A consumer brand sells desktop 3D printers and small engraving machines and has its parts made under contract. It needs a two-phase hybrid stepper motor to drive belts and screws directly, without position feedback. Owners change motors themselves, so any unit must bolt to the standard face and take the existing plug. Inside a warm machine, the rotor must never rub, whether hot or cold, under full belt pull.

The contract maker is a motor works with foundry, moulding, press, machining, grinding, gear-cutting, winding, painting and test departments. It buys from suppliers of magnets, bearings, springs, electronics, fasteners, resins and packaging.

| Target or limit | Value |
|---|---|
| Volume | 500,000 a year |
| Ex-works price | US$4.50 at most |
| Step; current | 1.8°; 1.68 A a phase, from a 12–24 V chopper driver |
| Holding torque | 0.35 N m |
| Torque at 600 rpm, 24 V | 0.2 N m |
| Shaft load | 28 N across, 20 mm from the face; 10 N inward |
| Play under 4.5 N | 0.03 mm across, 0.1 mm along |
| Body behind face | 45 mm at most |
| Socket beyond one side | 8 mm at most |
| Mass | 320 g at most |
| Winding rise, both phases on | 80 K at most, on a metal bracket in 40 °C air |
| Insulation | 100 MΩ at 500 V DC; 500 V AC for one minute |
| Face, NEMA 17 | 42.3 mm square at most; M3 threads on a 31 mm square; pilot 22 +0/−0.033 mm, 2 mm high |
| Machine's screws | enter the face by up to 4.5 mm |
| Shaft | 5 +0/−0.012 mm, 24 ± 0.5 mm out; flat 4.5 mm across, 20 mm long |
| Plug | six-way PH pattern, 2 mm pitch; phase A on ways 1 and 4, B on 3 and 6 |

The designer's answer:

## What the belt and the driver ask

The belt's 28 N acts 20 mm outside the face. With bearing centres 4.75 and 34.25 mm behind it, the span is 29.5 mm. The front bearing carries 28 × 54.25 / 29.5 = 51 N and the rear one 23 N. The belt bends the shaft most at the front bearing: 28 × 24.75 = 693 N mm, or 56 MPa in a 5 mm round.

Holding 0.35 N m takes 0.35 / 0.01294 = 27 N at the rotor's rim. At 600 rpm a 50-tooth rotor needs current at 10 × 50 = 500 Hz, so the winding's inductance matters as much as its resistance.

## Getting 200 steps from fifty teeth

Two phases give four steps per tooth pitch, so 1.8° calls for 360 / (4 × 1.8) = 50 rotor teeth. Eight poles stand 45° apart, which is 6.25 rotor pitches. Each pole therefore sits a quarter pitch off the next, and the poles belong alternately to phases A and B.

One magnet between two toothed cores makes the rotor 18.5 mm long. A second such set would raise the torque, but would take the 40 mm body to 58.5 mm, against a limit of 45. I keep one set and spend the effort on a small air gap.

The magnet is a neodymium ring, 24 mm across, 5.4 mm in the bore and 1.5 mm thick. Ferrite is cheaper but has about a third of the remanence. Three times the face area would need a 41 mm ring, and the rotor is 25.88 mm across.

## Iron around a 26 mm bore

Each pole has six teeth, 0.62 mm wide, or 3.72 mm of tooth. A 4.2 mm stem keeps the narrow section at the teeth. The yoke is 1.85 mm thick and carries half a pole's flux each way, which matches half the tooth width. Stator teeth stand at 7.0° against the rotor's 7.2°, so they do not all line up at once. That softens the detent.

The sheets are 0.5 mm M400-50A. Sheets of 0.35 mm would lose less at 500 Hz, but the 23 mm stack would take 66 of them in place of 46. The price aim decides for 0.5 mm. Progressive dies stamp the stator and rotor sheets, with half-sheared dimples that lock each sheet to the next. One end sheet of each stack is pierced through to take its neighbour's pegs.

## Keeping 0.06 mm open

With all limits together, hot and just switched off, the gap is estimated to close by 0.052 mm. A gap of 0.05 mm would give more torque, but the rotor could then rub. It is therefore ground to 25.88 mm, which leaves (26 − 25.88) / 2 − 0.052 = 0.008 mm.

The gap is thus 0.06 mm a side, so whatever centres the rotor must be better than that. Caps located on the stack's stamped corners need about 0.1 mm clearance, more than the whole gap. Instead, each cap has a 26.008 mm spigot in the honed 26 mm bore, and its bearing pocket is bored in the same chucking. The front cap's corner lips only lead the spigot in.

Sintered bushes would be cheaper than ball bearings, but their running clearance and wear come straight out of the gap. Two shielded 625 bearings carry the shaft. Even a low catalogue static rating, 0.38 kN, is well above the belt's 51 N plus half of the magnetic side pull, which is estimated at 2,330 N/mm × 0.06 mm = 140 N at most. With that pull at mid-span, the shaft sees 140 × 29.5 / 4 + 693 / 2 = 1,380 N mm there, or 100 MPa in its 5.2 mm part.

A wave washer behind the rear bearing pushes the rotor forward with about 15 N. The 10 N inward push therefore does not lift it off the front pocket's floor. A shim, picked from 0.1 to 1 mm, takes up the scatter of the stacked parts.

## A shaft that does not short the magnet

A magnetic shaft would bridge the two cores, so it is stainless 303. Turned from 6 mm bar, it keeps a 6 mm collar as the front core's stop. The cores' 5.2 mm bores pass 0.1 mm a side clear of the rear bearing seat, then press onto a knurl 5.25 mm over its crests, with glue. Torque puts 0.35 / 0.0026 = 135 N on that seat.

Two index holes in each sheet lie a quarter pitch off the teeth. With the cores back to back and the holes in line, their teeth are half a pitch apart.

## Copper, voltage and heat

Each coil has 36 turns of 0.375 mm copper, 0.4 mm over the enamel. At 2.41 m a coil, a phase of four has 1.53 Ω, so both phases give 2 × 1.68² × 1.53 = 8.6 W cold. Inductance is estimated at 3.6 mH at most, so 500 Hz takes up to 2π × 500 × 0.0036 × 1.68 = 19 V of the 24. Forty-five turns could need 30 V.

The coils are wound in place, with 1.9 mm between neighbours and 1.65 mm at the slot's mouth for the nozzle. Each phase is one unbroken wire, and every second coil along it is wound the other way round. This saves six soldered joints, which serves the price.

Two PA6 mouldings line the slots from both ends. Their walls are 0.85 mm at the root and 0.65 mm at the tip, the thinnest we trust to fill. Thinner walls would run cooler.

## Four screws that share their threads

The yoke has no room for a second set of screws, so the M3 × 32 tie screws run through the mounting-hole positions into the front cap's threads. They stop 5.2 mm short of the face and hold in 2.8 mm of aluminium. At 0.6 N m each pulls about 0.6 / (0.2 × 0.003) = 1,000 N. Less the screw's 0.35 mm point, and with half of the cylinder taken as metal, the thread's shear is 1,000 / (0.5 × π × 3 × 2.45) = 87 MPa, against about 190 MPa for A380.

The caps are die-cast A380, then turned and drilled. At this volume, milling them from bar would miss the price. Zinc casts well too, but about 50 g of aluminium caps would become some 120 g and take the motor past 320 g.

A cap drawn at the full 42.3 mm would break the face's limit whenever it was cast over size. Both are therefore drawn 42 mm square, which leaves 0.3 mm for the casting's spread and costs 0.15 mm of each side wall.

## From the winding to the plug

Crossover wires run behind six posts on the rear insulator. Four ends rise through notches in a 1 mm FR4 board to its solder lands, and tracks lead to a side-entry socket rated 2 A. A ledge on the rear cap lies 0.1 mm behind the board and backs it when the plug is pushed. A 0.25 mm PET film keeps solder and wires off the cap.

## Building it, and not opening it

1. Stack the stator sheets, coat and hone. Push in both insulators, and wind phase B, then A.
2. Solder the socket to its board, stake the board on and solder the four wires.
3. Press on the front core, glue on the magnet and press on the rear core. Fill the grooves with resin, grind, then fit spacers and bearings.
4. Into the rear cap go film, shim, washer, stator and rotor. The front cap and the screws close it.
5. Magnetise the finished motor. A live rotor would snap against the bore during assembly.

For the same reason it is not opened for service. The owner pulls the plug and changes the whole motor.

## Check against the brief

| Target | Verdict |
|---|---|
| Volume | suited by cast, stamped and moulded parts; line rate to be tested |
| Price | not costed, which must be done before release; served by cast caps, 0.5 mm sheet, unbroken phase wires and shared screw threads |
| Step; current | met: 200 steps a turn; winding and socket laid out for 1.68 A |
| Holding torque | to be tested; estimated at 0.31 N m or more, so it may fall short |
| Torque at 600 rpm | to be tested; estimated at 0.18 to 0.22 N m, so it may fall short |
| Shaft load | met for static strength: about 100 MPa of bending in the shaft against some 200 MPa yield for soft 303, and at most 121 N on the front bearing against 380 N, magnetic side pull included; 15 N preload against 10 N. Fatigue at the knurl and the collar's sharp corner is still to be worked out |
| Play | along, met: 15 N preload against 4.5 N; across, to be summed from the bearings' fits and tested |
| Body behind face | met: 40 mm |
| Socket | met: 6.45 mm beyond the 42 mm frame |
| Mass | met: 280 g |
| Winding rise | to be tested; estimated at up to 78 K |
| Insulation | to be tested |
| Face, shaft, plug | met: 42 mm square at the parting line, with 0.3 mm to spare for the casting's spread, M3 threads on a 31 mm square, 21.98 mm pilot, 5 mm shaft 24 mm out with a flat 4.5 mm across and 20 mm long, six-way socket with the set ways |
| Machine's screws | not shown at the limits: 5.2 mm free as drawn, but 4.7 with a tie screw 0.5 mm over length, as ISO 4759-1 allows. Cap, screw seat and stack height must be toleranced to take no more than the last 0.2 mm |
| No rubbing | not shown yet: an estimated 0.008 mm is left with every tolerance at its limit. Fits, bearing play, heat and bending under belt pull must be set out in one sum, then proved by a turning test |

The last line has little to spare, so a turning test, hot and under belt pull, must still catch any rotor that rubs.

That margin is paid for in torque. With a gap of 0.05 mm the motor is estimated to hold 0.37 N m and to give 0.22 N m at 600 rpm. The wider gap lowers both, at worst in proportion: to 0.37 × 0.05 / 0.06 = 0.31 N m and 0.22 × 0.05 / 0.06 = 0.18 N m. Both would miss their targets, and the first motors have to show where the torque really lies. To close such a miss, the cores and stack must grow into the 5 mm that the body has left, with turns, heat and mass worked out anew.

Heat is the other thin margin: without a metal bracket the current must come down. The core press also needs proving. An estimated 2.5 to 5 kN on the 8.6 mm² ring at the collar's front is 290 to 580 MPa, and soft bar would yield over that whole range. The shaft therefore needs cold-drawn bar that yields above 580 MPa, or the knurl a lighter press.

The foundry, too, has to show on its first castings that no cap comes out more than 0.3 mm over its 42 mm.

design.py (build123d, millimetres) builds the pieces and their assembly, and ends with product, the parts list, where each made piece names the folder of its shop programs. Its other words: bodies: what moves as one, the first standing still; joins: how the copies of a body hold; joints: a tree, each at 0 in the pose drawn; flexible: thin and springy; cables: drawn only; order: each copy with the way it comes from, and how far; show: about six seconds of the product at work; stands: false if it is held, hung or bolted down; mounted: what a wall, door or bench holds; set: formed after fitting; in_place: wound, tied or threaded where it sits; carries: the load of its use; yearly: how many are made in a year; spec: the ratings, loads, sizes and flows of such a product; drives: what moves each axis; tools: tool points with their payload; tolerances: datums, sizes and fits that matter, by piece.

FILE: design.py
"""Two-phase hybrid stepper motor, NEMA 17, 1.8 degrees, 1.68 A, 0.35 N m.

Every piece is drawn about the motor's axis: +z runs toward the shaft's tip, and the socket looks along -y.
"""
import functools
import math

from build123d import *


# NEMA 17 mounting face and shaft
FRAME = 42
HOLE_SQUARE = 31
THREAD_D, THREAD_PITCH, THREAD_SINK_D = 3, 0.5, 3.5
PILOT_D, PILOT_H = 21.98, 2  # 22 +0/-0.033
SHAFT_D, SHAFT_OUT = 5, 24  # 5 +0/-0.012, 24 +/-0.5
SEAT_D = SHAFT_D + 0.004  # k5 under both bearings
SHAFT_CHAMFER = 0.5
CENTRE_D, CENTRE_ANGLE = 2.4, 60
FLAT_ACROSS, FLAT_L = 4.5, 20
FLAT_ANGLE = 23 * 1.8  # full steps up from the socket's side

# Stator stack
SHEET, STATOR_SHEETS = 0.5, 46
STACK = STATOR_SHEETS * SHEET
STACK_CORNER_D, STACK_EDGE_R = 50, 2
BORE_D, AIR_GAP = 26, 0.06  # bore honed to H6, rotor ground to h6; at its limits the gap closes by 0.052
POLES, POLE_TEETH, STATOR_PITCH = 8, 6, 7
TOOTH_W, STATOR_GROOVE, ROTOR_GROOVE = 0.62, 0.6, 0.7
GROOVE_FLOOR_W, PUNCH_R = 0.66, 0.25
STEM_W, SLOT_FLOOR, SHOE_BACK, SHOE_TIP_R = 4.2, 19.15, 14.7, 14.2
SCREW_HOLE_D = 3.4
DIMPLE_D, DIMPLE_H, DIMPLE_GRIP = 1.5, 0.25, 0.02  # half-sheared interlocks
STATOR_DIMPLE = (18.6, 11.3)
POLE_ANGLE = 360 / POLES

# Die-cast caps
CAP_W, CAP_CORNER_D, CAP_EDGE_R = 42, 54, 1  # at the parting line; 42 +/-0.3 as cast, and the face may be 42.3
CAP_CHAMFER = 0.3
FRONT_T, REAR_T = 8, 9
LIP_H, LIP_GAP, LIP_SLOPE = 2, 27.8, 20
LIP_BORE_D = STACK_CORNER_D + 0.2  # the lips pass over the stack's corners and lead the spigot in
RECESS_D, RECESS_DEPTH = 32, 0.5
SHAFT_HOLE_D = 8.5
LEDGE_W, LEDGE_END, LEDGE_T, LEDGE_RIM = 16, 25, 2.5, 1.2  # the ledge backs the board against a push on the plug
DRAFT_OUT, DRAFT_IN, CAST_R, STOCK = 1, 2, 0.8, 0.3
LEAD_IN, UNDERCUT = 0.3, 0.2
CAVITY_FLAT, FRONT_FLOOR, REAR_FLOOR = 19.55, 2.5, 1.2
SPIGOT_D, SPIGOT_H = BORE_D + 0.008, 1.5
POCKET_D, RELIEF_D, RELIEF_DEPTH = 16.006, 12, 0.8  # middle of 16 H6, fine-bored seats for 625 bearings
CAP_HOLE_D = 3.2  # ISO 273 fine: the tie screws square the rear cap to the stack
COUNTERBORE_D, COUNTERBORE_DEPTH, BOSS_D, BOSS_H = 6, 2.8, 8.4, 3.8

# Rotor
ROTOR_TEETH, CORE_SHEETS = 50, 17
ROTOR_D = BORE_D - 2 * AIR_GAP
CORE_L = CORE_SHEETS * SHEET
CORE_BORE_D = 5.2  # H7; it passes 0.1 clear of the rear bearing's seat
KNURL_D, KNURL_LEAD = CORE_BORE_D + 0.05, 0.6  # over the crests of a straight knurl, which give way and hold the glue
KNURL_BLANK_D = CORE_BORE_D  # as turned; the wheel raises the crests from it
COLLAR_D, COLLAR_L = 6, 1.5  # the front core stops on it, and it takes the press's force
ROTOR_DIMPLES, ROTOR_DIMPLE_R = 5, 9.3
HALF_TOOTH = 180 / ROTOR_TEETH
# Two index holes lie a quarter of a pitch off the teeth. The cores stand back to back, with their
# holes in line on the pins of the press, and so their teeth are half a pitch apart
INDEX_D, INDEX_R, INDEX_ANGLE = 2, 6, HALF_TOOTH / 2
MAGNET_D, MAGNET_BORE_D, MAGNET_T = 24, 5.4, 1.5
ROTOR_L = 2 * CORE_L + MAGNET_T
SPACER_D, SPACER_BORE_D, SPACER_L, COLLAR_PLAY = 8.4, 5.2, 3, 0.2
BEARING_D, BEARING_W, INNER_RING_D, BEARING_EDGE, OUTER_RING_T = 16, 5, 8.5, 0.3, 1.2  # 625ZZ, clearance MC4 (0.008 to 0.013)
WASHER_D, WASHER_BORE_D, WASHER_T, WAVES = 15.6, 11.6, 0.2, 3
WASHER_FREE_H, WASHER_GAP = 0.85, 0.5  # 15 N as fitted; 0.3 further it lies flat and is its own stop, at 1300 MPa, and springs back
SHIM_D, SHIM_BORE_D, SHIM_T = 15.8, 10, 0.5  # DIN 988, 16 d12; picked from 0.1 to 1 to give the washer its fitted height
SHAFT_TAIL = 0.5  # behind the rear bearing

# Insulators and winding
LINER, LINER_PLAY, LINER_L, MOULD_DRAFT = 0.85, 0.03, 11.2, 0.5
RIM_T, RIM_H, FRONT_RIM_H = 1, 5.4, 4.5  # the rear rim carries the board
SADDLE_H, SADDLE_R = 0.9, 0.8
FLANGE_R, FLANGE_FACE, FLANGE_H, FRONT_FLANGE_H = 13.9, 14.65, 5.2, 4  # the rear flanges stand between all wires and the cap's hub
PILLAR_D, PILLAR_R, PEG_D = 2.2, 18.8, 1.5
STAKE_D, STAKE_TOP_D, STAKE_H = 2.6, 2, 0.6  # the pegs' heads, heat-staked over the board
POST_D, POST_R, POST_H, POST_WEB, POST_WEB_H = 1.4, 18, 7.25, 1, 3.4  # the posts end just under the film, so no wire slips off
WIRE_D, WIRE_PITCH = 0.4, 0.41  # 0.375 mm copper under its enamel, 2.41 m a coil, 1.53 ohm a phase
LAYER_TURNS = (7, 6, 7, 7, 5, 4)  # 36 turns; the first lies alone at the rim, where the wire comes in
TAIL_H, WIRE_PLAY, START_PLAY = 2.3, 0.005, 0.03
FORWARD, REVERSE = 1, -1
HANDS = [FORWARD, REVERSE, REVERSE, FORWARD] * 2  # pole by pole from the socket: in each phase the hand changes from coil to coil
SOCKET_ANGLE = 270
PEG_ANGLES = [SOCKET_ANGLE + side * POLE_ANGLE / 2 for side in (-1, 1)]
POST_ANGLES = [SOCKET_ANGLE + (k + 0.5) * POLE_ANGLE for k in range(1, POLES - 1)]
LINED = LINER_PLAY + LINER

WAYS, WAY_PITCH, PIN_W, PIN_ROW = 6, 2, 0.5, 21.2
SOCKET_W, SOCKET_H, SOCKET_WALL = 14.4, 5.2, 0.55
PLUG_W, PLUG_H = 12.9, 3.7
SOCKET_MOUTH, SOCKET_BACK, SOCKET_CHEEK, SOCKET_DEPTH = 6.25, 0.25, 1.35, 4.6  # from the row of pins, but the depth from the mouth
KEY_W, KEY_DEPTH, CHEEK_T = 8, 4, 0.7
NICK_W, NICK_DEPTH, NICK_Z, GROOVE_DEPTH, GROOVE_L = 0.8, 0.6, 3.7, 0.5, 1.15
LATCH_X, LATCH_W, LATCH_L, LATCH_Y = 5.7, 0.5, 2.1, 3.6
PIN_Z, PIN_REACH = SOCKET_H - SOCKET_WALL - 1.2, 4.6
PIN_TAIL = 1.5  # cropped from the standard 3.4 before soldering; 0.65 clear of the film and 0.9 of the cap
WAY_X = [(k - (WAYS - 1) / 2) * WAY_PITCH for k in range(WAYS)]

# Board, insulating ring and tie screws
BOARD_T, BOARD_W = 1, 15.2
BOARD_INNER, BOARD_EARS, EAR_TIP = 15.7, 20.4, 0.6
PIN_HOLE_D, PEG_HOLE_D = 0.75, 1.7
NOTCH_W, NOTCH_END, LAND_Y = 1, 17.3, 18.9
LAND_X = {1: -4.8, 3: -1.6, 4: 1.6, 6: 4.8}  # by way: A-, B-, A+, B+
FILM_T, FILM_FLAT, FILM_BORE_D, FILM_TAB_W, FILM_TAB_END = 0.25, 17.6, 28.8, 12, 22.8
SCREW_L, HEAD_D, HEAD_H = 32, 5.6, 2.4  # ends 5.2 short of the face, and 4.5 at its limits

# Places along the axis, from the mounting face, but the rear pocket's floor from the rear face
STACK_REAR = -FRONT_T - STACK
STACK_MIDDLE = -FRONT_T - STACK / 2
REAR_FACE = STACK_REAR - REAR_T
ROTOR_REAR = STACK_MIDDLE - ROTOR_L / 2
ROTOR_FRONT = ROTOR_REAR + ROTOR_L
FRONT_BEARING = ROTOR_FRONT + SPACER_L
REAR_BEARING = ROTOR_REAR - SPACER_L - BEARING_W
POCKET_FLOOR = FRONT_BEARING + BEARING_W
REAR_POCKET = REAR_BEARING - WASHER_GAP - SHIM_T - REAR_FACE
SHAFT_REAR = REAR_BEARING - SHAFT_TAIL
BOARD_REAR = STACK_REAR - RIM_H - BOARD_T
SCREW_SEAT = REAR_FACE + COUNTERBORE_DEPTH
SCREW_PLACES = [(x * HOLE_SQUARE / 2, y * HOLE_SQUARE / 2) for x, y in ((1, 1), (-1, 1), (-1, -1), (1, -1))]
ON_FLOOR = (Align.CENTER, Align.CENTER, Align.MIN)


def tan(angle):
    return math.tan(math.radians(angle))


def polar(r, angle):
    return r * math.cos(math.radians(angle)), r * math.sin(math.radians(angle))


def turned(corners, angle):
    """Corners (x, y) or (x, y, radius), turned about the axis."""
    c, s = polar(1, angle)
    return [(x * c - y * s, x * s + y * c, *rest) for x, y, *rest in corners]


def both_sides(half):
    """Corners, and their mirror image across x in the opposite order."""
    return half + [(x, -y, *rest) for x, y, *rest in reversed(half) if abs(y) > 1e-9]


def rounded(corners, closed):
    """Lines and tangent arcs through corners, each a point and a radius."""
    spans = []
    for k, (point, radius) in enumerate(corners):
        if not radius:
            spans.append((point, None, point))
            continue
        back, on = (corners[k - 1][0] - point).normalized(), (corners[(k + 1) % len(corners)][0] - point).normalized()
        half = math.radians(back.get_angle(on)) / 2
        reach = radius / math.tan(half)
        spans.append((point + back * reach, point + (back + on).normalized() * (radius / math.sin(half) - radius), point + on * reach))
    edges = []
    for k, (start, middle, end) in enumerate(spans):
        if middle is not None:
            edges.append(Edge.make_three_point_arc(start, middle, end))
        if closed or k < len(spans) - 1:
            edges.append(Edge.make_line(end, spans[(k + 1) % len(spans)][0]))
    return Wire(edges)


def outline(corners):
    """A face that looks up, within corners (x, y) or (x, y, radius)."""
    area = sum(a[0] * b[1] - b[0] * a[1] for a, b in zip(corners, corners[1:] + corners[:1]))
    return Face(rounded([(Vector(x, y), sum(radius)) for x, y, *radius in corners[::1 if area > 0 else -1]], closed=True))


def section(corners):
    """Half of a turned form, within corners (r, z) or (r, z, radius)."""
    return Plane.XZ * outline(corners)


def octagon(flat, radius=0):
    """Corners of an octagon with its flats behind the poles, from the socket round."""
    return [(*polar(flat / polar(1, POLE_ANGLE / 2)[0], SOCKET_ANGLE + (k + 0.5) * POLE_ANGLE), radius) for k in range(POLES)]


def with_tab(flat, width, end, radius):
    """The octagon with a tab on the socket's side."""
    right = [(width / 2, -end, radius), (width / 2, width / 2 - flat * math.sqrt(2), radius)]
    return right + octagon(flat, radius)[1:-1] + [(-x, y, r) for x, y, r in reversed(right)]


# ---------------------------------------------------------------- caps

def cap_outline():
    with BuildSketch() as sketch:
        Rectangle(CAP_W, CAP_W)
        Circle(CAP_CORNER_D / 2, mode=Mode.INTERSECT)
        fillet(sketch.vertices(), CAP_EDGE_R)
    return sketch.sketch


def drafted_room(corners, mouth, floor):
    """A cored room from its mouth to its floor, with draft and a rounded foot."""
    with BuildPart() as room:
        extrude(Pos(0, 0, mouth) * outline(corners), abs(floor - mouth), dir=(0, 0, math.copysign(1, floor - mouth)), taper=DRAFT_IN)
        fillet(room.faces().sort_by(Axis.Z)[-1 if floor > mouth else 0].edges(), CAST_R)
    return room.part


def hub_section(d, top, floor):
    """A bearing hub that stands on the cavity's floor."""
    foot, under = d / 2 + abs(floor - top) * tan(DRAFT_IN), floor + math.copysign(0.5, floor - top)
    return section([(0, top), (d / 2, top), (foot, floor, CAST_R), (foot + 1, floor), (foot + 1, under), (0, under)])


FRONT_PARTING = -FRONT_T - LIP_H - STOCK
REAR_PARTING = REAR_T + STOCK


def front_skin():
    """The front casting's outside, with stock on the face and round the pilot."""
    pilot, recess = PILOT_D / 2 + STOCK, RECESS_D / 2
    with BuildPart() as skin:
        extrude(Pos(0, 0, FRONT_PARTING) * cap_outline(), STOCK - FRONT_PARTING, taper=DRAFT_OUT)
        chamfer(skin.faces().sort_by(Axis.Z)[-1].edges(), CAP_CHAMFER + STOCK)
        revolve(section([(0, -RECESS_DEPTH), (recess - 0.1, -RECESS_DEPTH, 0.3), (recess + 0.1, 0.5), (0, 0.5)]), Axis.Z, mode=Mode.SUBTRACT)
        revolve(section([(0, PILOT_H), (pilot, PILOT_H), (pilot + 0.15, -RECESS_DEPTH, RECESS_DEPTH), (pilot + 1, -RECESS_DEPTH), (pilot + 1, -1), (0, -1)]), Axis.Z)
    return skin.part


def front_casting():
    seat, top, lips = -FRONT_T - STOCK, -FRONT_T - SPIGOT_H - STOCK, LIP_BORE_D / 2 - STOCK
    pocket, hole = POCKET_D / 2 - STOCK, SHAFT_HOLE_D / 2 - STOCK
    with BuildPart() as casting:
        add(front_skin())
        # Four corner lips, with sloping ends
        revolve(section([(0, seat), (lips - 0.2, seat), (lips, FRONT_PARTING), (0, FRONT_PARTING)]), Axis.Z, mode=Mode.SUBTRACT)
        for plane in (Plane.XZ, Plane.YZ):
            wide = LIP_GAP / 2 + LIP_H * tan(LIP_SLOPE)
            extrude(plane * outline([(-LIP_GAP / 2, seat), (-wide, FRONT_PARTING), (wide, FRONT_PARTING), (LIP_GAP / 2, seat)]), CAP_W, both=True, mode=Mode.SUBTRACT)
        # Room for the end turns, round the bearing hub
        add(drafted_room(octagon(CAVITY_FLAT, 1.2), seat, -FRONT_FLOOR), mode=Mode.SUBTRACT)
        revolve(hub_section(SPIGOT_D + 2 * STOCK, top, -FRONT_FLOOR), Axis.Z)
        revolve(section([(0, top), (pocket, top), (pocket - 0.35, POCKET_FLOOR - STOCK, CAST_R), (hole, POCKET_FLOOR - STOCK, CAST_R), (hole - 0.3, PILOT_H), (0, PILOT_H)]), Axis.Z, mode=Mode.SUBTRACT)
    return casting.part


def lip_profile():
    """Lips' bore and stack seat, from the mouth inward, with an undercut for the stack's sharp edge."""
    r, tip, seat = LIP_BORE_D / 2, -FRONT_T - LIP_H, -FRONT_T
    return [(r + LEAD_IN, tip), (r, tip + LEAD_IN), (r, seat - 4 * UNDERCUT), (r + UNDERCUT, seat - 2 * UNDERCUT), (r + UNDERCUT, seat)]


def spigot_profile(seat, way):
    """A spigot that stands that way from the stack seat: from its face to its root, and out over the hub's shoulder."""
    r, top, root = SPIGOT_D / 2, seat + way * SPIGOT_H, seat - way * UNDERCUT
    return [(r - LEAD_IN, top), (r, top - way * LEAD_IN), (r, root), (r + 1, root), (r + 2, seat)]


def front_bore_profile():
    """Bearing pocket, relief for the inner ring and shaft hole, from the mouth inward."""
    r, top, relief = POCKET_D / 2, -FRONT_T - SPIGOT_H, POCKET_FLOOR + RELIEF_DEPTH
    return [(r + LEAD_IN, top), (r, top + LEAD_IN), (r, POCKET_FLOOR), (RELIEF_D / 2, POCKET_FLOOR), (RELIEF_D / 2, relief), (SHAFT_HOLE_D / 2, relief), (SHAFT_HOLE_D / 2, PILOT_H)]


def pilot_profile():
    return [(PILOT_D / 2 - LEAD_IN, PILOT_H), (PILOT_D / 2, PILOT_H - LEAD_IN), (PILOT_D / 2, 0)]


def make_front_cap():
    out = CAP_CORNER_D / 2 + 1
    with BuildPart() as cap:
        add(front_casting())
        revolve(section([(0, FRONT_PARTING), (out, FRONT_PARTING), (out, -FRONT_T - LIP_H), *lip_profile(), *spigot_profile(-FRONT_T, -1)[::-1], *front_bore_profile(), (0, PILOT_H)]), Axis.Z, mode=Mode.SUBTRACT)
        revolve(section([*pilot_profile(), (out, 0), (out, PILOT_H)]), Axis.Z, mode=Mode.SUBTRACT)
        with Locations(*SCREW_PLACES):
            CounterSinkHole(THREAD_D / 2, THREAD_SINK_D / 2, FRONT_T, counter_sink_angle=90)
    return cap.part


def rear_skin():
    """The rear casting's outside, with the ledge's outline carried up to the parting line."""
    with BuildPart() as skin:
        extrude(Pos(0, 0, REAR_PARTING) * cap_outline(), REAR_PARTING, dir=(0, 0, -1), taper=DRAFT_OUT)
        grown = (REAR_PARTING - LEDGE_T) * tan(DRAFT_OUT)
        x, y = LEDGE_W / 2 + grown, LEDGE_END + grown
        extrude(Pos(0, 0, REAR_PARTING) * outline([(-x, 0), (-x, -y, CAP_EDGE_R), (x, -y, CAP_EDGE_R), (x, 0)]), REAR_PARTING, dir=(0, 0, -1), taper=DRAFT_OUT)
        chamfer(skin.faces().sort_by(Axis.Z)[0].edges(), CAP_CHAMFER)
        with Locations(*SCREW_PLACES):
            Cone(COUNTERBORE_D / 2 + COUNTERBORE_DEPTH * tan(2 * DRAFT_IN), COUNTERBORE_D / 2, COUNTERBORE_DEPTH, align=ON_FLOOR, mode=Mode.SUBTRACT)
        chamfer([wire.edge() for wire in skin.faces().sort_by(Axis.Z)[0].inner_wires()], CAP_CHAMFER)
        # A cast countersink, which the bored centre hole leaves as its chamfer
        Cone(SHAFT_HOLE_D / 2 + CAP_CHAMFER, SHAFT_HOLE_D / 2 - 2 * STOCK, CAP_CHAMFER + 2 * STOCK, align=ON_FLOOR, mode=Mode.SUBTRACT)
    return skin.part


def rear_casting():
    top, pocket, hole = REAR_PARTING + SPIGOT_H, POCKET_D / 2 - STOCK, SHAFT_HOLE_D / 2 - STOCK
    notch, grown = LEDGE_W / 2 + 0.3, (REAR_PARTING - LEDGE_T) * tan(DRAFT_IN)
    with BuildPart() as room:
        # Room for the end turns, open to the socket through a notch; bosses close the counterbores
        add(drafted_room(with_tab(CAVITY_FLAT, LEDGE_W - 2 * (LEDGE_RIM - grown), LEDGE_END - LEDGE_RIM + grown, 1.2), REAR_PARTING, REAR_FLOOR))
        extrude(Pos(0, 0, REAR_PARTING) * outline([(-notch, -BORE_D / 2), (-notch, -LEDGE_END - 2), (notch, -LEDGE_END - 2), (notch, -BORE_D / 2)]), REAR_PARTING - LEDGE_T, dir=(0, 0, -1), taper=DRAFT_IN)
        with Locations(*SCREW_PLACES):
            Cone(BOSS_D / 2, BOSS_D / 2 - 0.3, BOSS_H, align=ON_FLOOR, mode=Mode.SUBTRACT)
    with BuildPart() as casting:
        add(rear_skin())
        add(room.part, mode=Mode.SUBTRACT)
        revolve(hub_section(SPIGOT_D + 2 * STOCK, top, REAR_FLOOR), Axis.Z)
        revolve(section([(0, top), (pocket, top), (pocket - 0.35, REAR_POCKET + STOCK, CAST_R), (hole, REAR_POCKET + STOCK, CAST_R), (hole - 0.2, 0), (0, 0)]), Axis.Z, mode=Mode.SUBTRACT)
    return casting.part


def rear_bore_profile():
    r, top = POCKET_D / 2, REAR_T + SPIGOT_H
    return [(r + LEAD_IN, top), (r, top - LEAD_IN), (r, REAR_POCKET), (SHAFT_HOLE_D / 2, REAR_POCKET), (SHAFT_HOLE_D / 2, 0)]


def make_rear_cap():
    out, above = CAP_CORNER_D / 2 + 1, REAR_PARTING + SPIGOT_H + 1
    with BuildPart() as cap:
        add(rear_casting())
        revolve(section([(0, 0), (0, above), (out, above), (out, REAR_T), *spigot_profile(REAR_T, 1)[::-1], *rear_bore_profile()]), Axis.Z, mode=Mode.SUBTRACT)
        with Locations(*[(x, y, REAR_T) for x, y in SCREW_PLACES]):
            Hole(CAP_HOLE_D / 2, REAR_T)
    return cap.part


# ---------------------------------------------------------------- stator

SHOE_ANGLE = (POLE_TEETH - 1) / 2 * STATOR_PITCH + math.degrees(TOOTH_W / BORE_D)
STATOR_GROOVE_ANGLES = [p * POLE_ANGLE + (k - (POLE_TEETH - 2) / 2) * STATOR_PITCH for p in range(POLES) for k in range(POLE_TEETH - 1)]
SLOT_ANGLES = [(p + 0.5) * POLE_ANGLE for p in range(POLES)]
STATOR_DIMPLE_PLACES = [place for k in range(4) for place in turned(both_sides([STATOR_DIMPLE]), 90 * k)]
PEG_PLACES = [polar(PILLAR_R, angle) for angle in PEG_ANGLES]
ROTOR_DIMPLE_PLACES = [polar(ROTOR_DIMPLE_R, k * 360 / ROTOR_DIMPLES) for k in range(ROTOR_DIMPLES)]
INDEX_PLACES = [polar(side * INDEX_R, INDEX_ANGLE) for side in (-1, 1)]


def slot_wall(inset=0, radius=0):
    """Corners of a winding slot that lies along x, from one shoe's tip to the next, moved in by inset."""
    tip, root = Vector(polar(SHOE_TIP_R, SHOE_ANGLE)), Vector(SHOE_BACK, STEM_W / 2)
    along = (tip - root).normalized()
    tip += Vector(along.Y, -along.X) * inset
    side, floor = STEM_W / 2 + inset, SLOT_FLOOR - inset
    half = [(tip.X, tip.Y, 0), (tip.X + (side - tip.Y) * along.X / along.Y, side, radius), (floor, side, radius), (floor, floor * tan(POLE_ANGLE / 2), 2 * radius)]
    return both_sides(turned(half, -POLE_ANGLE / 2))


def slot_corners():
    """The slot with its mouth, which opens into the bore."""
    x, y = polar(BORE_D / 2 - 1, SHOE_ANGLE - POLE_ANGLE / 2)
    return [(x, y, PUNCH_R), *[(u, v, r or PUNCH_R) for u, v, r in slot_wall(0, 0.3)], (x, -y, PUNCH_R)]


def groove_corners(d, pitch, depth, over):
    """A groove between two teeth, on x at the diameter d; it runs out by over, and a negative depth goes inward."""
    x, y = polar(d / 2, pitch / 2 - math.degrees(TOOTH_W / d))
    floor, out = d / 2 + depth, over / abs(depth)
    return both_sides([(x + (x - floor) * out, y + (y - GROOVE_FLOOR_W / 2) * out, 0), (floor, GROOVE_FLOOR_W / 2, PUNCH_R)])


def stator_outline():
    with BuildSketch() as sketch:
        Rectangle(FRAME, FRAME)
        Circle(STACK_CORNER_D / 2, mode=Mode.INTERSECT)
        fillet(sketch.vertices(), STACK_EDGE_R)
        Circle(BORE_D / 2, mode=Mode.SUBTRACT)
        add([outline(turned(slot_corners(), angle)) for angle in SLOT_ANGLES], mode=Mode.SUBTRACT)
        add([outline(turned(groove_corners(BORE_D, STATOR_PITCH, STATOR_GROOVE, 0.2), angle)) for angle in STATOR_GROOVE_ANGLES], mode=Mode.SUBTRACT)
        with Locations(*SCREW_PLACES):
            Circle(SCREW_HOLE_D / 2, mode=Mode.SUBTRACT)
    return sketch.sketch


def lamination(sketch, dimples, end):
    """A sheet whose pegs press into the pits of the next; an end sheet is pierced for them instead."""
    with BuildPart() as sheet:
        extrude(sketch, SHEET)
        with Locations(*dimples):
            Cylinder(DIMPLE_D / 2, SHEET if end else DIMPLE_H, align=ON_FLOOR, mode=Mode.SUBTRACT)
        if not end:
            with Locations(*[(x, y, SHEET) for x, y in dimples]):
                Cylinder((DIMPLE_D + DIMPLE_GRIP) / 2, DIMPLE_H, align=ON_FLOOR)
    return sheet.part


def make_stator_lamination():
    return lamination(stator_outline(), STATOR_DIMPLE_PLACES, end=False)


def make_stator_end_lamination():
    return lamination(stator_outline(), STATOR_DIMPLE_PLACES, end=True)


def insulator_body(rim_h, flange_h):
    """Slot liners under z = 0; over it the rim, and a saddle and a flange on each pole."""
    inside, half = SLOT_FLOOR - LINED, STEM_W / 2 + LINED
    start = (FLANGE_R + FLANGE_FACE) / 2
    with BuildPart() as pole:
        extrude(Plane.YZ.offset(start) * outline([(-half, 0), (half, 0), (half - 0.01, SADDLE_H, SADDLE_R), (0.01 - half, SADDLE_H, SADDLE_R)]), inside + RIM_T / 2 - start)
        with BuildSketch():
            add(outline([(0, 0), *both_sides([(FLANGE_FACE, FLANGE_FACE * tan(SHOE_ANGLE))])]))
            Circle(FLANGE_R, mode=Mode.SUBTRACT)
        extrude(amount=flange_h, taper=MOULD_DRAFT)
    with BuildPart() as liner:
        extrude(outline(slot_wall(LINER_PLAY, 0.5) + slot_wall(LINED, 0.25)[::-1]), LINER_L, dir=(0, 0, -1), taper=MOULD_DRAFT)
    with BuildPart() as insulator:
        extrude(outline(octagon(inside + RIM_T, 1.4)), rim_h, taper=MOULD_DRAFT)
        extrude(outline(octagon(inside, 0.5)), rim_h, taper=-MOULD_DRAFT, mode=Mode.SUBTRACT)
        with PolarLocations(0, POLES):
            add(pole.part)
        with PolarLocations(0, POLES, start_angle=POLE_ANGLE / 2):
            add(liner.part)
    return insulator.part


def make_front_insulator():
    return insulator_body(FRONT_RIM_H, FRONT_FLANGE_H)


def rear_moulding(proud):
    """The same, with a post for the crossover wires in six corners, and pillars in two, whose pegs stand so far proud of the board."""
    inside = SLOT_FLOOR - LINED
    with BuildPart() as insulator:
        add(insulator_body(RIM_H, FLANGE_H))
        with Locations(*PEG_PLACES):
            Cone(PILLAR_D / 2, PILLAR_D / 2 - RIM_H * tan(MOULD_DRAFT), RIM_H, align=ON_FLOOR)
            Cylinder(PEG_D / 2, RIM_H + BOARD_T + proud, align=ON_FLOOR)
        # The rim is cut down under the rear cap's screw bosses
        with Locations(*[(x, y, REAR_T - BOSS_H - 0.3) for x, y in SCREW_PLACES]):
            Cone(BOSS_D / 2 + 0.3, BOSS_D / 2 + 0.6, 2, align=ON_FLOOR, mode=Mode.SUBTRACT)
        for angle in POST_ANGLES:
            extrude(outline(turned(both_sides([(POST_R, POST_WEB / 2), ((inside + RIM_T / 2) / polar(1, POLE_ANGLE / 2)[0], POST_WEB / 2)]), angle)), POST_WEB_H, taper=MOULD_DRAFT)
            with Locations(polar(POST_R, angle)):
                Cone(POST_D / 2, POST_D / 2 - POST_H * tan(MOULD_DRAFT), POST_H, align=ON_FLOOR)
    return insulator.part


def make_rear_insulator():
    with BuildPart() as insulator:
        add(rear_moulding(0))
        with Locations(*[(x, y, RIM_H + BOARD_T) for x, y in PEG_PLACES]):
            Cone(STAKE_D / 2, STAKE_TOP_D / 2, STAKE_H, align=ON_FLOOR)
    return insulator.part


def coil_sides():
    """Each straight of the wire round the pole on x, four to a turn: its distance from the axis, and its layer."""
    sides, x = [], SLOT_FLOOR - LINED - WIRE_D / 2 - START_PLAY
    for layer, turns in enumerate(LAYER_TURNS):
        for k in range(4 * turns):
            x += bool(k) * WIRE_PITCH / 4 * (1 if layer % 2 else -1)
            sides.append((x, layer))
    return sides[:-1]


def coil_corners(hand):
    """Seen along the pole: the corners between those straights, each with its radius, and the tips of both tails at the rear."""
    layers, corners = [layer for _, layer in coil_sides()], []
    for k, pair in enumerate(zip(layers, layers[1:])):
        along, across = (WIRE_D / 2 + WIRE_PLAY + layer * WIRE_PITCH for layer in pair[::-1 if k % 2 else 1])
        side, end = ((-hand, 1), (hand, 1), (hand, -1), (-hand, -1))[k % 4]
        corners.append((Vector(0, side * (STEM_W / 2 + LINED + along), end * (STACK / 2 + SADDLE_H + across)), SADDLE_R + along))
    start, finish = (Vector(0, corner.Y, -STACK / 2 - TAIL_H) for corner, _ in (corners[0], corners[-1]))
    return [(start, 0), *corners, (finish, 0)]


@functools.cache
def make_coil():
    """One wire, which moves on along the pole in each corner."""
    places, faces, rings = [x for x, _ in coil_sides()], [], []
    for k, edge in enumerate(rounded(coil_corners(FORWARD), closed=False).edges()):
        a, b = places[k // 2], places[(k + 1) // 2]
        steps = [n / 6 for n in range(7)] if k % 2 else [0, 1]
        rings.append([Wire.make_circle(WIRE_D / 2, Plane(edge @ t + (a + t * (b - a), 0, 0), x_dir=(1, 0, 0), z_dir=edge % t)) for t in steps])
        faces += Shell.make_loft(rings[-1]).faces()
    with BuildPart() as coil:
        add(Solid(Shell([Face(rings[0][0]), *faces, Face(rings[-1][-1])])).fix(), clean=False)
    return coil.part


def make_reverse_coil():
    """The same coil, wound the other way round its pole."""
    with BuildPart() as coil:
        add(make_coil().solid().mirror(Plane.XZ), clean=False)
    return coil.part


# ---------------------------------------------------------------- rotor

def rotor_outline():
    with BuildSketch() as sketch:
        Circle(ROTOR_D / 2)
        with PolarLocations(0, ROTOR_TEETH, start_angle=HALF_TOOTH):
            add(outline(groove_corners(ROTOR_D, 2 * HALF_TOOTH, -ROTOR_GROOVE, 0.2)), mode=Mode.SUBTRACT)
        Circle(CORE_BORE_D / 2, mode=Mode.SUBTRACT)
        with Locations(*INDEX_PLACES):
            Circle(INDEX_D / 2, mode=Mode.SUBTRACT)
    return sketch.sketch


def make_rotor_lamination():
    return lamination(rotor_outline(), ROTOR_DIMPLE_PLACES, end=False)


def make_rotor_end_lamination():
    return lamination(rotor_outline(), ROTOR_DIMPLE_PLACES, end=True)


def make_magnet():
    with BuildPart() as magnet:
        Cylinder(MAGNET_D / 2, MAGNET_T, align=ON_FLOOR)
        Hole(MAGNET_BORE_D / 2)
    return magnet.part


def make_rotor_resin():
    """Epoxy in the tooth grooves of both cores and round the magnet."""
    with BuildPart() as resin:
        Cylinder(ROTOR_D / 2 - 0.03, ROTOR_L, align=ON_FLOOR)
        Hole(MAGNET_D / 2)
        extrude(Rot(0, 0, HALF_TOOTH) * rotor_outline(), CORE_L, mode=Mode.SUBTRACT)
        extrude(Pos(0, 0, CORE_L + MAGNET_T) * rotor_outline(), CORE_L, mode=Mode.SUBTRACT)
    return resin.part


def make_shaft():
    r, seat, c, deep = SHAFT_D / 2, SEAT_D / 2, SHAFT_CHAMFER, CENTRE_D / 2 / tan(CENTRE_ANGLE / 2)
    rear = [(0, SHAFT_REAR + deep), (CENTRE_D / 2, SHAFT_REAR), (r - c, SHAFT_REAR), (seat, SHAFT_REAR + c), (seat, ROTOR_REAR - KNURL_LEAD)]
    knurl = [(KNURL_D / 2, ROTOR_REAR), (KNURL_D / 2, ROTOR_FRONT)]
    collar = [(COLLAR_D / 2, ROTOR_FRONT), (COLLAR_D / 2, ROTOR_FRONT + COLLAR_L), (seat, ROTOR_FRONT + COLLAR_L)]
    front = [(seat, POCKET_FLOOR), (r, POCKET_FLOOR + c), (r, SHAFT_OUT - c), (r - c, SHAFT_OUT), (CENTRE_D / 2, SHAFT_OUT), (0, SHAFT_OUT - deep)]
    with BuildPart() as shaft:
        revolve(section(rear + knurl + collar + front), Axis.Z)
        with Locations((0, r - FLAT_ACROSS, SHAFT_OUT - FLAT_L)):
            Box(SHAFT_D, SHAFT_D, FLAT_L, align=(Align.CENTER, Align.MAX, Align.MIN), mode=Mode.SUBTRACT)
    return shaft.part


def make_spacer():
    """Its end toward the core is recessed, to pass over the shaft's collar or the knurl's lead-in."""
    lean, recess, deep = tan(2 * MOULD_DRAFT), COLLAR_D / 2 + COLLAR_PLAY / 2, COLLAR_L + COLLAR_PLAY
    bore = [(SPACER_BORE_D / 2, SPACER_L), (SPACER_BORE_D / 2 + (SPACER_L - deep) * lean, deep), (recess, deep, 0.3), (recess + deep * lean, 0)]
    with BuildPart() as spacer:
        revolve(section([(SPACER_D / 2, 0), (SPACER_D / 2 - SPACER_L * lean, SPACER_L), *bore]), Axis.Z)
    return spacer.part


def raceway(r):
    """The track in which the balls hold the two rings together."""
    middle = BEARING_W / 2
    return [(r, middle - 1), (r - 0.5, middle - 0.5), (r - 0.5, middle + 0.5), (r, middle + 1)]


def make_inner_ring():
    bore, r, e, w = SHAFT_D / 2, INNER_RING_D / 2, BEARING_EDGE, BEARING_W
    with BuildPart() as ring:
        revolve(section([(bore, e), (bore + e, 0), (r, 0), *raceway(r), (r, w), (bore + e, w), (bore, w - e)]), Axis.Z)
    return ring.part


def make_outer_ring():
    """With the balls and both shields, which lie a little under the ring's faces."""
    bore, land, r, e, w = INNER_RING_D / 2 + 0.03, BEARING_D / 2 - OUTER_RING_T, BEARING_D / 2, BEARING_EDGE, BEARING_W
    with BuildPart() as ring:
        revolve(section([(bore, e), (land, e), (land, 0), (r - e, 0), (r, e), (r, w - e), (r - e, w), (land, w), (land, w - e), (bore, w - e), *raceway(bore)[::-1]]), Axis.Z)
    return ring.part


def make_wave_washer():
    # Squeezed to WASHER_GAP between the shim and the outer ring; it is drawn at its free height
    def wave(d):
        angles = range(0, 360, 10)
        return Edge.make_spline([Vector(*polar(d / 2, a), polar((WASHER_FREE_H - WASHER_T) / 2, WAVES * a)[0] - WASHER_T / 2) for a in angles], periodic=True, parameters=[*angles, 360])

    with BuildPart() as washer:
        add(Solid.extrude(Face.make_surface_from_curves(wave(WASHER_BORE_D), wave(WASHER_D)), (0, 0, WASHER_T)))
    return washer.part


def make_shim():
    with BuildPart() as shim:
        Cylinder(SHIM_D / 2, SHIM_T, align=ON_FLOOR)
        Hole(SHIM_BORE_D / 2)
    return shim.part


# ---------------------------------------------------------------- board, socket and fasteners

def board_corners():
    ear = BOARD_INNER + (BOARD_EARS - BOARD_W) / 2 + EAR_TIP
    right = [(BOARD_W / 2, -LEDGE_END, 0.5), (BOARD_W / 2, -ear, 1), (BOARD_EARS / 2, -BOARD_INNER - EAR_TIP, 0), (BOARD_EARS / 2, -BOARD_INNER, 0)]
    return right + [(-x, y, r) for x, y, r in reversed(right)]


def board_outline():
    with BuildSketch() as sketch:
        add(outline(board_corners()))
        with Locations(*[(x, -BOARD_INNER) for x in LAND_X.values()]):
            SlotOverall(2 * (NOTCH_END - BOARD_INNER), NOTCH_W, rotation=90, mode=Mode.SUBTRACT)
    return sketch.sketch


def make_board():
    with BuildPart() as board:
        extrude(board_outline(), BOARD_T)
        with Locations(*[(x, -PIN_ROW) for x in WAY_X]):
            Hole(PIN_HOLE_D / 2)
        with Locations(*PEG_PLACES):
            Hole(PEG_HOLE_D / 2)
    return board.part


def make_socket():
    """Stands on the board at z = 0, with the row of pins on x."""
    from_mouth = (Align.CENTER, Align.MIN, Align.MIN)
    with BuildPart() as socket:
        with Locations((0, -SOCKET_MOUTH, 0)):
            Box(SOCKET_W, SOCKET_MOUTH + SOCKET_CHEEK, SOCKET_H, align=from_mouth)
        with Locations((0, -SOCKET_BACK, 0)):
            Box(SOCKET_W - 2 * CHEEK_T, SOCKET_BACK + SOCKET_CHEEK, SOCKET_H, align=from_mouth, mode=Mode.SUBTRACT)
        # Room for the plug, with a lead-in, its key way and two latch windows
        with Locations((0, -SOCKET_MOUTH, SOCKET_H - SOCKET_WALL - PLUG_H)):
            Box(PLUG_W, SOCKET_DEPTH, PLUG_H, align=from_mouth, mode=Mode.SUBTRACT)
        chamfer(socket.faces().sort_by(Axis.Y)[0].inner_wires()[0].edges(), 0.2)
        with Locations((0, -SOCKET_MOUTH, SOCKET_H / 2)):
            Box(KEY_W, KEY_DEPTH, SOCKET_H, align=from_mouth, mode=Mode.SUBTRACT)
        with Locations(*[(side * LATCH_X, -LATCH_Y, SOCKET_H) for side in (-1, 1)]):
            Box(LATCH_W, LATCH_L, 3 * SOCKET_WALL, mode=Mode.SUBTRACT)
        with Locations(*[(side * LATCH_X, 0, SOCKET_H) for side in (-1, 1)]):
            Box(LATCH_W, 2 * GROOVE_L, 2 * GROOVE_DEPTH, mode=Mode.SUBTRACT)
        with Locations((0, -SOCKET_MOUTH, NICK_Z)):
            Box(SOCKET_W, 2 * NICK_DEPTH, NICK_W, mode=Mode.SUBTRACT)
        with Locations(*[(x, 0, PIN_Z) for x in WAY_X]):
            Box(PIN_W, 2 * PIN_REACH, PIN_W, mode=Mode.SUBTRACT)
    return socket.part


def make_socket_pin():
    h = PIN_W / 2
    with BuildPart() as pin:
        extrude(Plane.YZ * outline([(-h, -PIN_TAIL), (h, -PIN_TAIL), (h, PIN_Z + h, 0.45), (-PIN_REACH, PIN_Z + h), (-PIN_REACH, PIN_Z - h), (-h, PIN_Z - h)]), h, both=True)
        chamfer(pin.faces().sort_by(Axis.Y)[0].edges(), 0.15)
    return pin.part


def film_corners():
    return with_tab(FILM_FLAT, FILM_TAB_W, FILM_TAB_END, 1)


def make_insulating_ring():
    with BuildPart() as ring:
        extrude(outline(film_corners()), FILM_T)
        Hole(FILM_BORE_D / 2)
    return ring.part


def make_tie_screw():
    """ISO 7045 pan head with a cross recess."""
    r, head = THREAD_D / 2, HEAD_D / 2
    with BuildPart() as screw:
        revolve(section([(0, -SCREW_L), (r - 0.35, -SCREW_L), (r, 0.35 - SCREW_L), (r, 0), (head, 0), (head, HEAD_H - 0.4, 1), (1.6, HEAD_H), (0, HEAD_H)]), Axis.Z)
        for plane in (Plane.XZ, Plane.YZ):
            extrude(plane * outline([(-1.5, HEAD_H), (-0.5, 0.6), (0.5, 0.6), (1.5, HEAD_H)]), 0.35, both=True, mode=Mode.SUBTRACT)
    return screw.part


# ---------------------------------------------------------------- assembly

MOTOR = Location((0, 0, CAP_W / 2), (0, 90, 0))
ROTOR = MOTOR * Rot(0, 0, -FLAT_ANGLE)


def at(z, turn=0, frame=MOTOR):
    return frame * Location((0, 0, z), (0, 0, turn))

if __name__ == "__main__":
    stator_sheet, rotor_sheet, rotor_end_sheet = make_stator_lamination(), make_rotor_lamination(), make_rotor_end_lamination()
    coil, reverse_coil, spacer, pin, screw = make_coil(), make_reverse_coil(), make_spacer(), make_socket_pin(), make_tie_screw()
    inner_ring, outer_ring = make_inner_ring(), make_outer_ring()
    cores = [at(ROTOR_REAR, 2 * INDEX_ANGLE, ROTOR) * Rot(180, 0, 0), at(ROTOR_FRONT, 0, ROTOR)]
    poles = [(at(STACK_MIDDLE, SOCKET_ANGLE + k * POLE_ANGLE), hand) for k, hand in enumerate(HANDS)]
    flipped, on_board = Rot(0, 180, 0), at(BOARD_REAR + BOARD_T) * Pos(0, -PIN_ROW)
    assembly = Compound(children=[
        MOTOR * make_front_cap(),  # Front cap-1
        at(REAR_FACE) * make_rear_cap(),  # Rear cap-1
        at(-FRONT_T - SHEET) * make_stator_end_lamination(),  # Stator end lamination-1
        *[at(-FRONT_T - (k + 1) * SHEET) * stator_sheet for k in range(1, STATOR_SHEETS)],  # Stator lamination
        at(-FRONT_T) * make_front_insulator(),  # Front insulator-1
        at(STACK_REAR) * flipped * make_rear_insulator(),  # Rear insulator-1
        *[pole * coil for pole, hand in poles if hand == FORWARD],  # Coil
        *[pole * reverse_coil for pole, hand in poles if hand == REVERSE],  # Reverse coil
        at(BOARD_REAR) * make_board(),  # Board-1
        on_board * make_socket(),  # Socket-1
        *[on_board * Pos(x, 0) * pin for x in WAY_X],  # Socket pin
        at(REAR_FACE + REAR_FLOOR) * make_insulating_ring(),  # Insulating ring-1
        ROTOR * make_shaft(),  # Shaft-1
        *[core * Pos(0, 0, -SHEET) * rotor_end_sheet for core in cores],  # Rotor end lamination
        *[core * Pos(0, 0, -(k + 1) * SHEET) * rotor_sheet for core in cores for k in range(1, CORE_SHEETS)],  # Rotor lamination
        at(ROTOR_REAR + CORE_L, 0, ROTOR) * make_magnet(),  # Magnet-1
        at(ROTOR_REAR, 0, ROTOR) * make_rotor_resin(),  # Rotor resin-1
        at(ROTOR_FRONT, 0, ROTOR) * spacer,  # Front spacer-1
        at(ROTOR_REAR, 0, ROTOR) * flipped * spacer,  # Rear spacer-1
        *[at(z, 0, ROTOR) * inner_ring for z in (FRONT_BEARING, REAR_BEARING)],  # Bearing inner ring
        *[at(z) * outer_ring for z in (FRONT_BEARING, REAR_BEARING)],  # Bearing outer ring
        at(REAR_BEARING - WASHER_GAP / 2) * make_wave_washer(),  # Wave washer-1
        at(REAR_FACE + REAR_POCKET) * make_shim(),  # Shim-1
        *[at(SCREW_SEAT) * Pos(x, y) * flipped * screw for x, y in SCREW_PLACES],  # Tie screw
    ])


# ---------------------------------------------------------------- wiring

WIRE_BEND = 1.25
LANE_H, TOP_LANE_H = (4.15, 3.7), 4.6  # over the stack's rear face: phase A lies over phase B, which is wound first, and B's start lead over both
LANE_FLAT = SLOT_FLOOR - LINED - START_PLAY - WIRE_D / 2 - WIRE_PITCH  # the wires run one pitch inside the coils' start tails
RISE_FROM, RISE_TO = 15.75, 16.55  # where a lead climbs through its notch
START, FINISH = 0, -1


def tail(pole, end):
    """Places (x, y, height over the stack's rear face) from a coil's tail up to its phase's lane; pole 0 lies under the socket."""
    (x, y), = turned([(coil_sides()[end][0], coil_corners(HANDS[pole])[end][0].Y)], SOCKET_ANGLE + pole * POLE_ANGLE)
    return [(x, y, TAIL_H), (x, y, TOP_LANE_H if (pole, end) == (1, START) else LANE_H[pole % 2])]


def behind_post(corner, pole):
    """Where the wire from that pole hooks round the post in the corner that follows pole number corner."""
    return (*octagon(LANE_FLAT)[corner][:2], LANE_H[pole % 2])


def magnet_wire(places):
    """The coils' own wire, taut from place to place."""
    points = [(MOTOR * Pos(x, y, STACK_REAR - h)).position for x, y, h in places]
    edges = rounded([(p, WIRE_BEND if 0 < k < len(points) - 1 else 0) for k, p in enumerate(points)], closed=False).edges()
    through = [(edges[0] @ 0, edges[0] % 0), *[(edge @ 1, edge % 1) for edge in edges]]
    return {"d": WIRE_D, "finish": "copper", "through": [["frame", [round(v, 3) for v in p], [round(v, 3) for v in way]] for p, way in through]}


def crossover(pole):
    """From a coil's top layer, behind the posts on its way, to the first turn of the next coil of its phase."""
    posts = [behind_post(corner, pole) for corner in (pole, pole + 1) if corner]
    return magnet_wire([*tail(pole, FINISH), *posts, *tail(pole + 2, START)[::-1]])


def lead(places, way):
    """From a phase's end, under the board and up through its guide notch, to its solder land."""
    x, on_board = LAND_X[way], RIM_H + BOARD_T + WIRE_D / 2
    return magnet_wire([*places, (x, -RISE_FROM, places[-1][2]), (x, -RISE_TO, on_board), (x, -LAND_Y, on_board)])


def copies(piece, count):
    return [f"{piece}-{k + 1}" for k in range(count)]


def stacked(sheets, side):
    return [{"put": sheets[:1]}, *[{"put": [sheet], "from": side, "travel": 5} for sheet in sheets[1:]]]


FORTH, BACK = [1, 0, 0], [-1, 0, 0]
AXIS_Z = CAP_W / 2
STATOR = ["Stator end lamination-1", *copies("Stator lamination", STATOR_SHEETS - 1)]
ROTOR_SHEETS = copies("Rotor lamination", 2 * (CORE_SHEETS - 1))
REAR_CORE = ["Rotor end lamination-1", *ROTOR_SHEETS[:CORE_SHEETS - 1]]
FRONT_CORE = ["Rotor end lamination-2", *ROTOR_SHEETS[CORE_SHEETS - 1:]]
COILS = [f"{'Coil' if hand == FORWARD else 'Reverse coil'}-{HANDS[:k + 1].count(hand)}" for k, hand in enumerate(HANDS)]
PINS = copies("Socket pin", WAYS)
STEEL, NYLON = "electrical steel M400-50A", "PA6-GF30"
BOBBIN_NYLON = "PA6"
SOCKET = f"PH side-entry header socket, 6 ways at 2 mm, 2 A 100 V, tails cropped to {PIN_TAIL} mm"
STATOR_LIMITS = {"features": [{"at": [*polar(BORE_D / 2, STATOR_PITCH / 2), SHEET / 2], "size": "H6"}]}
ROTOR_LIMITS = {"features": [{"at": [ROTOR_D / 2, 0, SHEET / 2], "size": "h6", "position": 0.01}]}


def cap_limits(spigot, pocket, *more):
    """A cap's spigot and bearing pocket, by their places along the axis; the spigot runs true to the pocket."""
    return {"features": [{"at": [SPIGOT_D / 2, 0, spigot + SPIGOT_H / 2], "size": "js6", "position": 0.02},
                         {"at": [POCKET_D / 2, 0, pocket + BEARING_W / 2], "size": "JS6"}, *more]}


product = {
    "name": "NEMA 17 hybrid stepper motor",
    "yearly": 500000,
    "pieces": {
        "Front cap": {"folder": "front_cap", "material": "aluminium A380", "finish": "aluminium"},
        "Rear cap": {"folder": "rear_cap", "material": "aluminium A380", "finish": "aluminium"},
        "Stator lamination": {"folder": "stator_lamination", "material": STEEL, "finish": "black paint"},
        "Stator end lamination": {"folder": "stator_end_lamination", "material": STEEL, "finish": "black paint"},
        "Front insulator": {"folder": "front_insulator", "material": BOBBIN_NYLON, "finish": "white plastic"},
        "Rear insulator": {"folder": "rear_insulator", "material": BOBBIN_NYLON, "finish": "white plastic", "set": True},
        "Coil": {"folder": "coil", "material": "copper", "finish": "copper"},
        "Reverse coil": {"folder": "reverse_coil", "material": "copper", "finish": "copper"},
        "Board": {"folder": "board", "material": "FR4", "finish": "#12401f plastic"},
        "Socket": {"bought": SOCKET, "material": "PA6", "finish": "white plastic", "grams": 0.3},  # PA66
        "Socket pin": {"bought": SOCKET, "material": "brass C260", "finish": "tin"},
        "Insulating ring": {"folder": "insulating_ring", "material": "PET", "finish": "#e6e6dc plastic"},
        "Shaft": {"folder": "shaft", "material": "stainless steel 303", "finish": "stainless steel"},
        "Rotor lamination": {"folder": "rotor_lamination", "material": STEEL, "finish": "steel"},
        "Rotor end lamination": {"folder": "rotor_end_lamination", "material": STEEL, "finish": "steel"},
        "Magnet": {"bought": f"NdFeB ring magnet N35SH {MAGNET_D} x {MAGNET_BORE_D} x {MAGNET_T}, axial", "finish": "nickel", "grams": 4.8},
        "Rotor resin": {"bought": "epoxy potting resin, class B", "finish": "#2fae8f plastic", "grams": 0.7},
        "Front spacer": {"folder": "spacer", "material": NYLON, "finish": "black plastic"},
        "Rear spacer": {"folder": "spacer", "material": NYLON, "finish": "white plastic"},
        "Bearing inner ring": {"bought": "BEARING 625", "grams": 1.2},
        "Bearing outer ring": {"bought": "BEARING 625", "grams": 3.6},
        "Wave washer": {"bought": f"wave washer {WASHER_D} x {WASHER_BORE_D} x {WASHER_T}, {WASHER_FREE_H} high, for a 625 bearing", "material": "spring steel", "finish": "blackened steel", "flexible": True},
        "Shim": {"bought": "shim ring DIN 988 10 x 16 x 0.5", "material": "steel DC01", "finish": "steel"},
        "Tie screw": {"bought": f"ISO7045 M3x{SCREW_L}"},
    },
    "bodies": {
        "frame": ["Front cap-1"],
        "rotor": ["Shaft-1", *REAR_CORE, *FRONT_CORE, "Magnet-1", "Rotor resin-1", "Front spacer-1", "Rear spacer-1", *copies("Bearing inner ring", 2)],
    },
    # Each sheet is also pressed into the next by its dimples, and the tie screws clamp the stack; listed is only the shaft's press
    # The cores are glued on the shaft as well as pressed, and the resin bonds to every sheet
    # The coils are wound tight on the insulators, and their four leads are soldered to the board's lands
    "joins": [
        *[[part, "Shaft-1", "press"] for part in (*REAR_CORE, *FRONT_CORE, *copies("Bearing inner ring", 2))],
        ["Magnet-1", REAR_CORE[-1], "glue"], ["Magnet-1", FRONT_CORE[-1], "glue"],
        ["Rotor resin-1", REAR_CORE[-1], "glue"], ["Rotor resin-1", FRONT_CORE[-1], "glue"],
        *[[coil, insulator, "linked"] for coil in COILS for insulator in ("Front insulator-1", "Rear insulator-1")],
        ["Rear insulator-1", "Board-1", "stake"],
        *[[pin, "Board-1", "solder"] for pin in PINS],
    ],
    # The air gap stays open only within these limits; they hold for the honed stack and the ground rotor, and stand with each sheet
    "tolerances": {
        "Front cap": cap_limits(-FRONT_T - SPIGOT_H, FRONT_BEARING, {"at": [PILOT_D / 2, 0, PILOT_H / 2], "size": [-0.013, 0.02]}),
        "Rear cap": cap_limits(REAR_T, REAR_BEARING - REAR_FACE),
        "Stator lamination": STATOR_LIMITS, "Stator end lamination": STATOR_LIMITS,
        "Rotor lamination": ROTOR_LIMITS, "Rotor end lamination": ROTOR_LIMITS,
        "Shaft": {"features": [*[{"at": [0, SEAT_D / 2, z + BEARING_W / 2], "size": "js5"} for z in (FRONT_BEARING, REAR_BEARING)],
                               {"at": [0, KNURL_D / 2, STACK_MIDDLE], "size": [-0.02, 0.02]},
                               {"at": [0, COLLAR_D / 2, ROTOR_FRONT + COLLAR_L / 2], "size": "h9"},
                               {"at": [0, SHAFT_D / 2, SHAFT_OUT / 2], "size": [-0.012, 0]}]},
    },
    "joints": [{"name": "shaft", "type": "hinge", "on": "frame", "moves": "rotor", "at": [0, 0, AXIS_Z], "axis": FORTH}],
    # Direct drive by all eight coils, 200 full steps a turn. The rating is the holding torque asked for at 1.68 A;
    # the estimate is 0.31 N m or more. Turning, it pulls out at about 0.22 to 0.26, and at 0.18 to 0.22 at 600 rpm on 24 V
    "drives": [{"joint": "shaft", "by": ["Coil-1", "Magnet-1"], "rated": 0.35, "peak": 0.35, "speed": 3600, "brake": False}],
    "tools": [{"on": "Shaft-1", "at": [SHAFT_OUT - FLAT_L / 2, 0, AXIS_Z], "payload_kg": 2.85}],
    # Supply: the machine's chopper driver, 12 to 24 V, one H-bridge a phase, set to 1.68 A; its stop button disables both bridges.
    # Phase A, 1.53 ohm: way 4 - track - land - poles 0, 2, 4, 6 - land - track - way 1.
    # Phase B, 1.53 ohm: way 6 - track - land - poles 1, 3, 5, 7 - land - track - way 3.
    # Ways 2 and 5 are empty. The contacts bear 2 A. There is no brake, encoder, sensor or fan.
    # A phase is one unbroken wire, which enters each coil at its first layer and leaves by its last;
    # its four coils and the runs between them are listed apart
    "cables": [
        *[crossover(pole) for pole in range(POLES - 2)],
        lead(tail(0, START), 4), lead([*tail(6, FINISH), behind_post(6, 6)], 1),
        lead(tail(1, START), 6), lead(tail(7, FINISH), 3),
    ],
    # The stator is coated and honed as a stack, the socket's tails are cropped before it is soldered,
    # the rotor is ground and oiled as a whole before its spacers go on, and the finished motor is magnetised.
    "order": [
        {"group": "terminal", "steps": [{"put": ["Board-1"]}, {"put": ["Socket-1", *PINS], "from": FORTH, "travel": 10}]},
        {"group": "stator", "steps": [
            *stacked(STATOR, BACK),
            {"put": ["Front insulator-1"], "from": FORTH, "travel": 20},
            {"put": ["Rear insulator-1"], "from": BACK, "travel": 20},
            *[{"put": [coil], "in_place": "wound"} for coil in COILS[1::2] + COILS[::2]],
            {"put": ["@terminal"], "from": BACK, "travel": 15},
        ]},
        {"group": "rear core", "steps": stacked(REAR_CORE, FORTH)},
        {"group": "front core", "steps": stacked(FRONT_CORE, BACK)},
        {"group": "rotor", "steps": [
            {"put": ["Shaft-1"]},
            {"put": ["@front core"], "from": BACK, "travel": 35},
            {"put": ["Magnet-1"], "from": BACK, "travel": 30},
            {"put": ["@rear core"], "from": BACK, "travel": 25},
            {"put": ["Rotor resin-1"], "in_place": "poured"},
            {"put": ["Front spacer-1"], "from": FORTH, "travel": 40},
            {"put": ["Bearing inner ring-1", "Bearing outer ring-1"], "from": FORTH, "travel": 40},
            {"put": ["Rear spacer-1"], "from": BACK, "travel": 15},
            {"put": ["Bearing inner ring-2", "Bearing outer ring-2"], "from": BACK, "travel": 15},
        ]},
        {"put": ["Rear cap-1"]},
        {"put": ["Insulating ring-1"], "from": FORTH, "travel": 15},
        {"put": ["Shim-1"], "from": FORTH, "travel": 15},
        {"put": ["Wave washer-1"], "from": FORTH, "travel": 15},
        {"put": ["@stator"], "from": FORTH, "travel": 20},
        {"put": ["@rotor"], "from": FORTH, "travel": 45},
        {"put": ["Front cap-1"], "from": FORTH, "travel": 40},
        {"put": copies("Tie screw", 4), "from": BACK, "travel": 40},
    ],
    "show": [
        *[{"move": {"shaft": 90 * k}, "seconds": 0.5} for k in range(1, 5)],
        {"move": {"shaft": 1080}, "seconds": 2, "steady": True},
        {"move": {"shaft": 0}, "seconds": 2.5},
    ],
    # At work it is bolted by its face to a metal bracket, which takes its load and much of its heat:
    # at 4 K/W from case to air, the winding rises by 78 K with both phases on
    "stands": False, "mounted": ["Front cap-1"],
    "carries": [{"on": ["Shaft-1"], "newtons": 28}],
    "spec": {
        "size": [SHAFT_OUT - REAR_FACE, None, CAP_W], "grams": 280, "volts": 24, "watts": 8.6,
        "mates": [["Front cap-1", "NEMA 17"]],
        "loads": [{"on": "Shaft-1", "newtons": 28, "way": [0, 0, -1], "at": [20, 0, AXIS_Z]},
                  {"on": "Shaft-1", "newtons": 10, "way": BACK, "at": [SHAFT_OUT, 0, AXIS_Z]},
                  {"joint": "shaft", "newton_metres": 0.35}],
    },
}
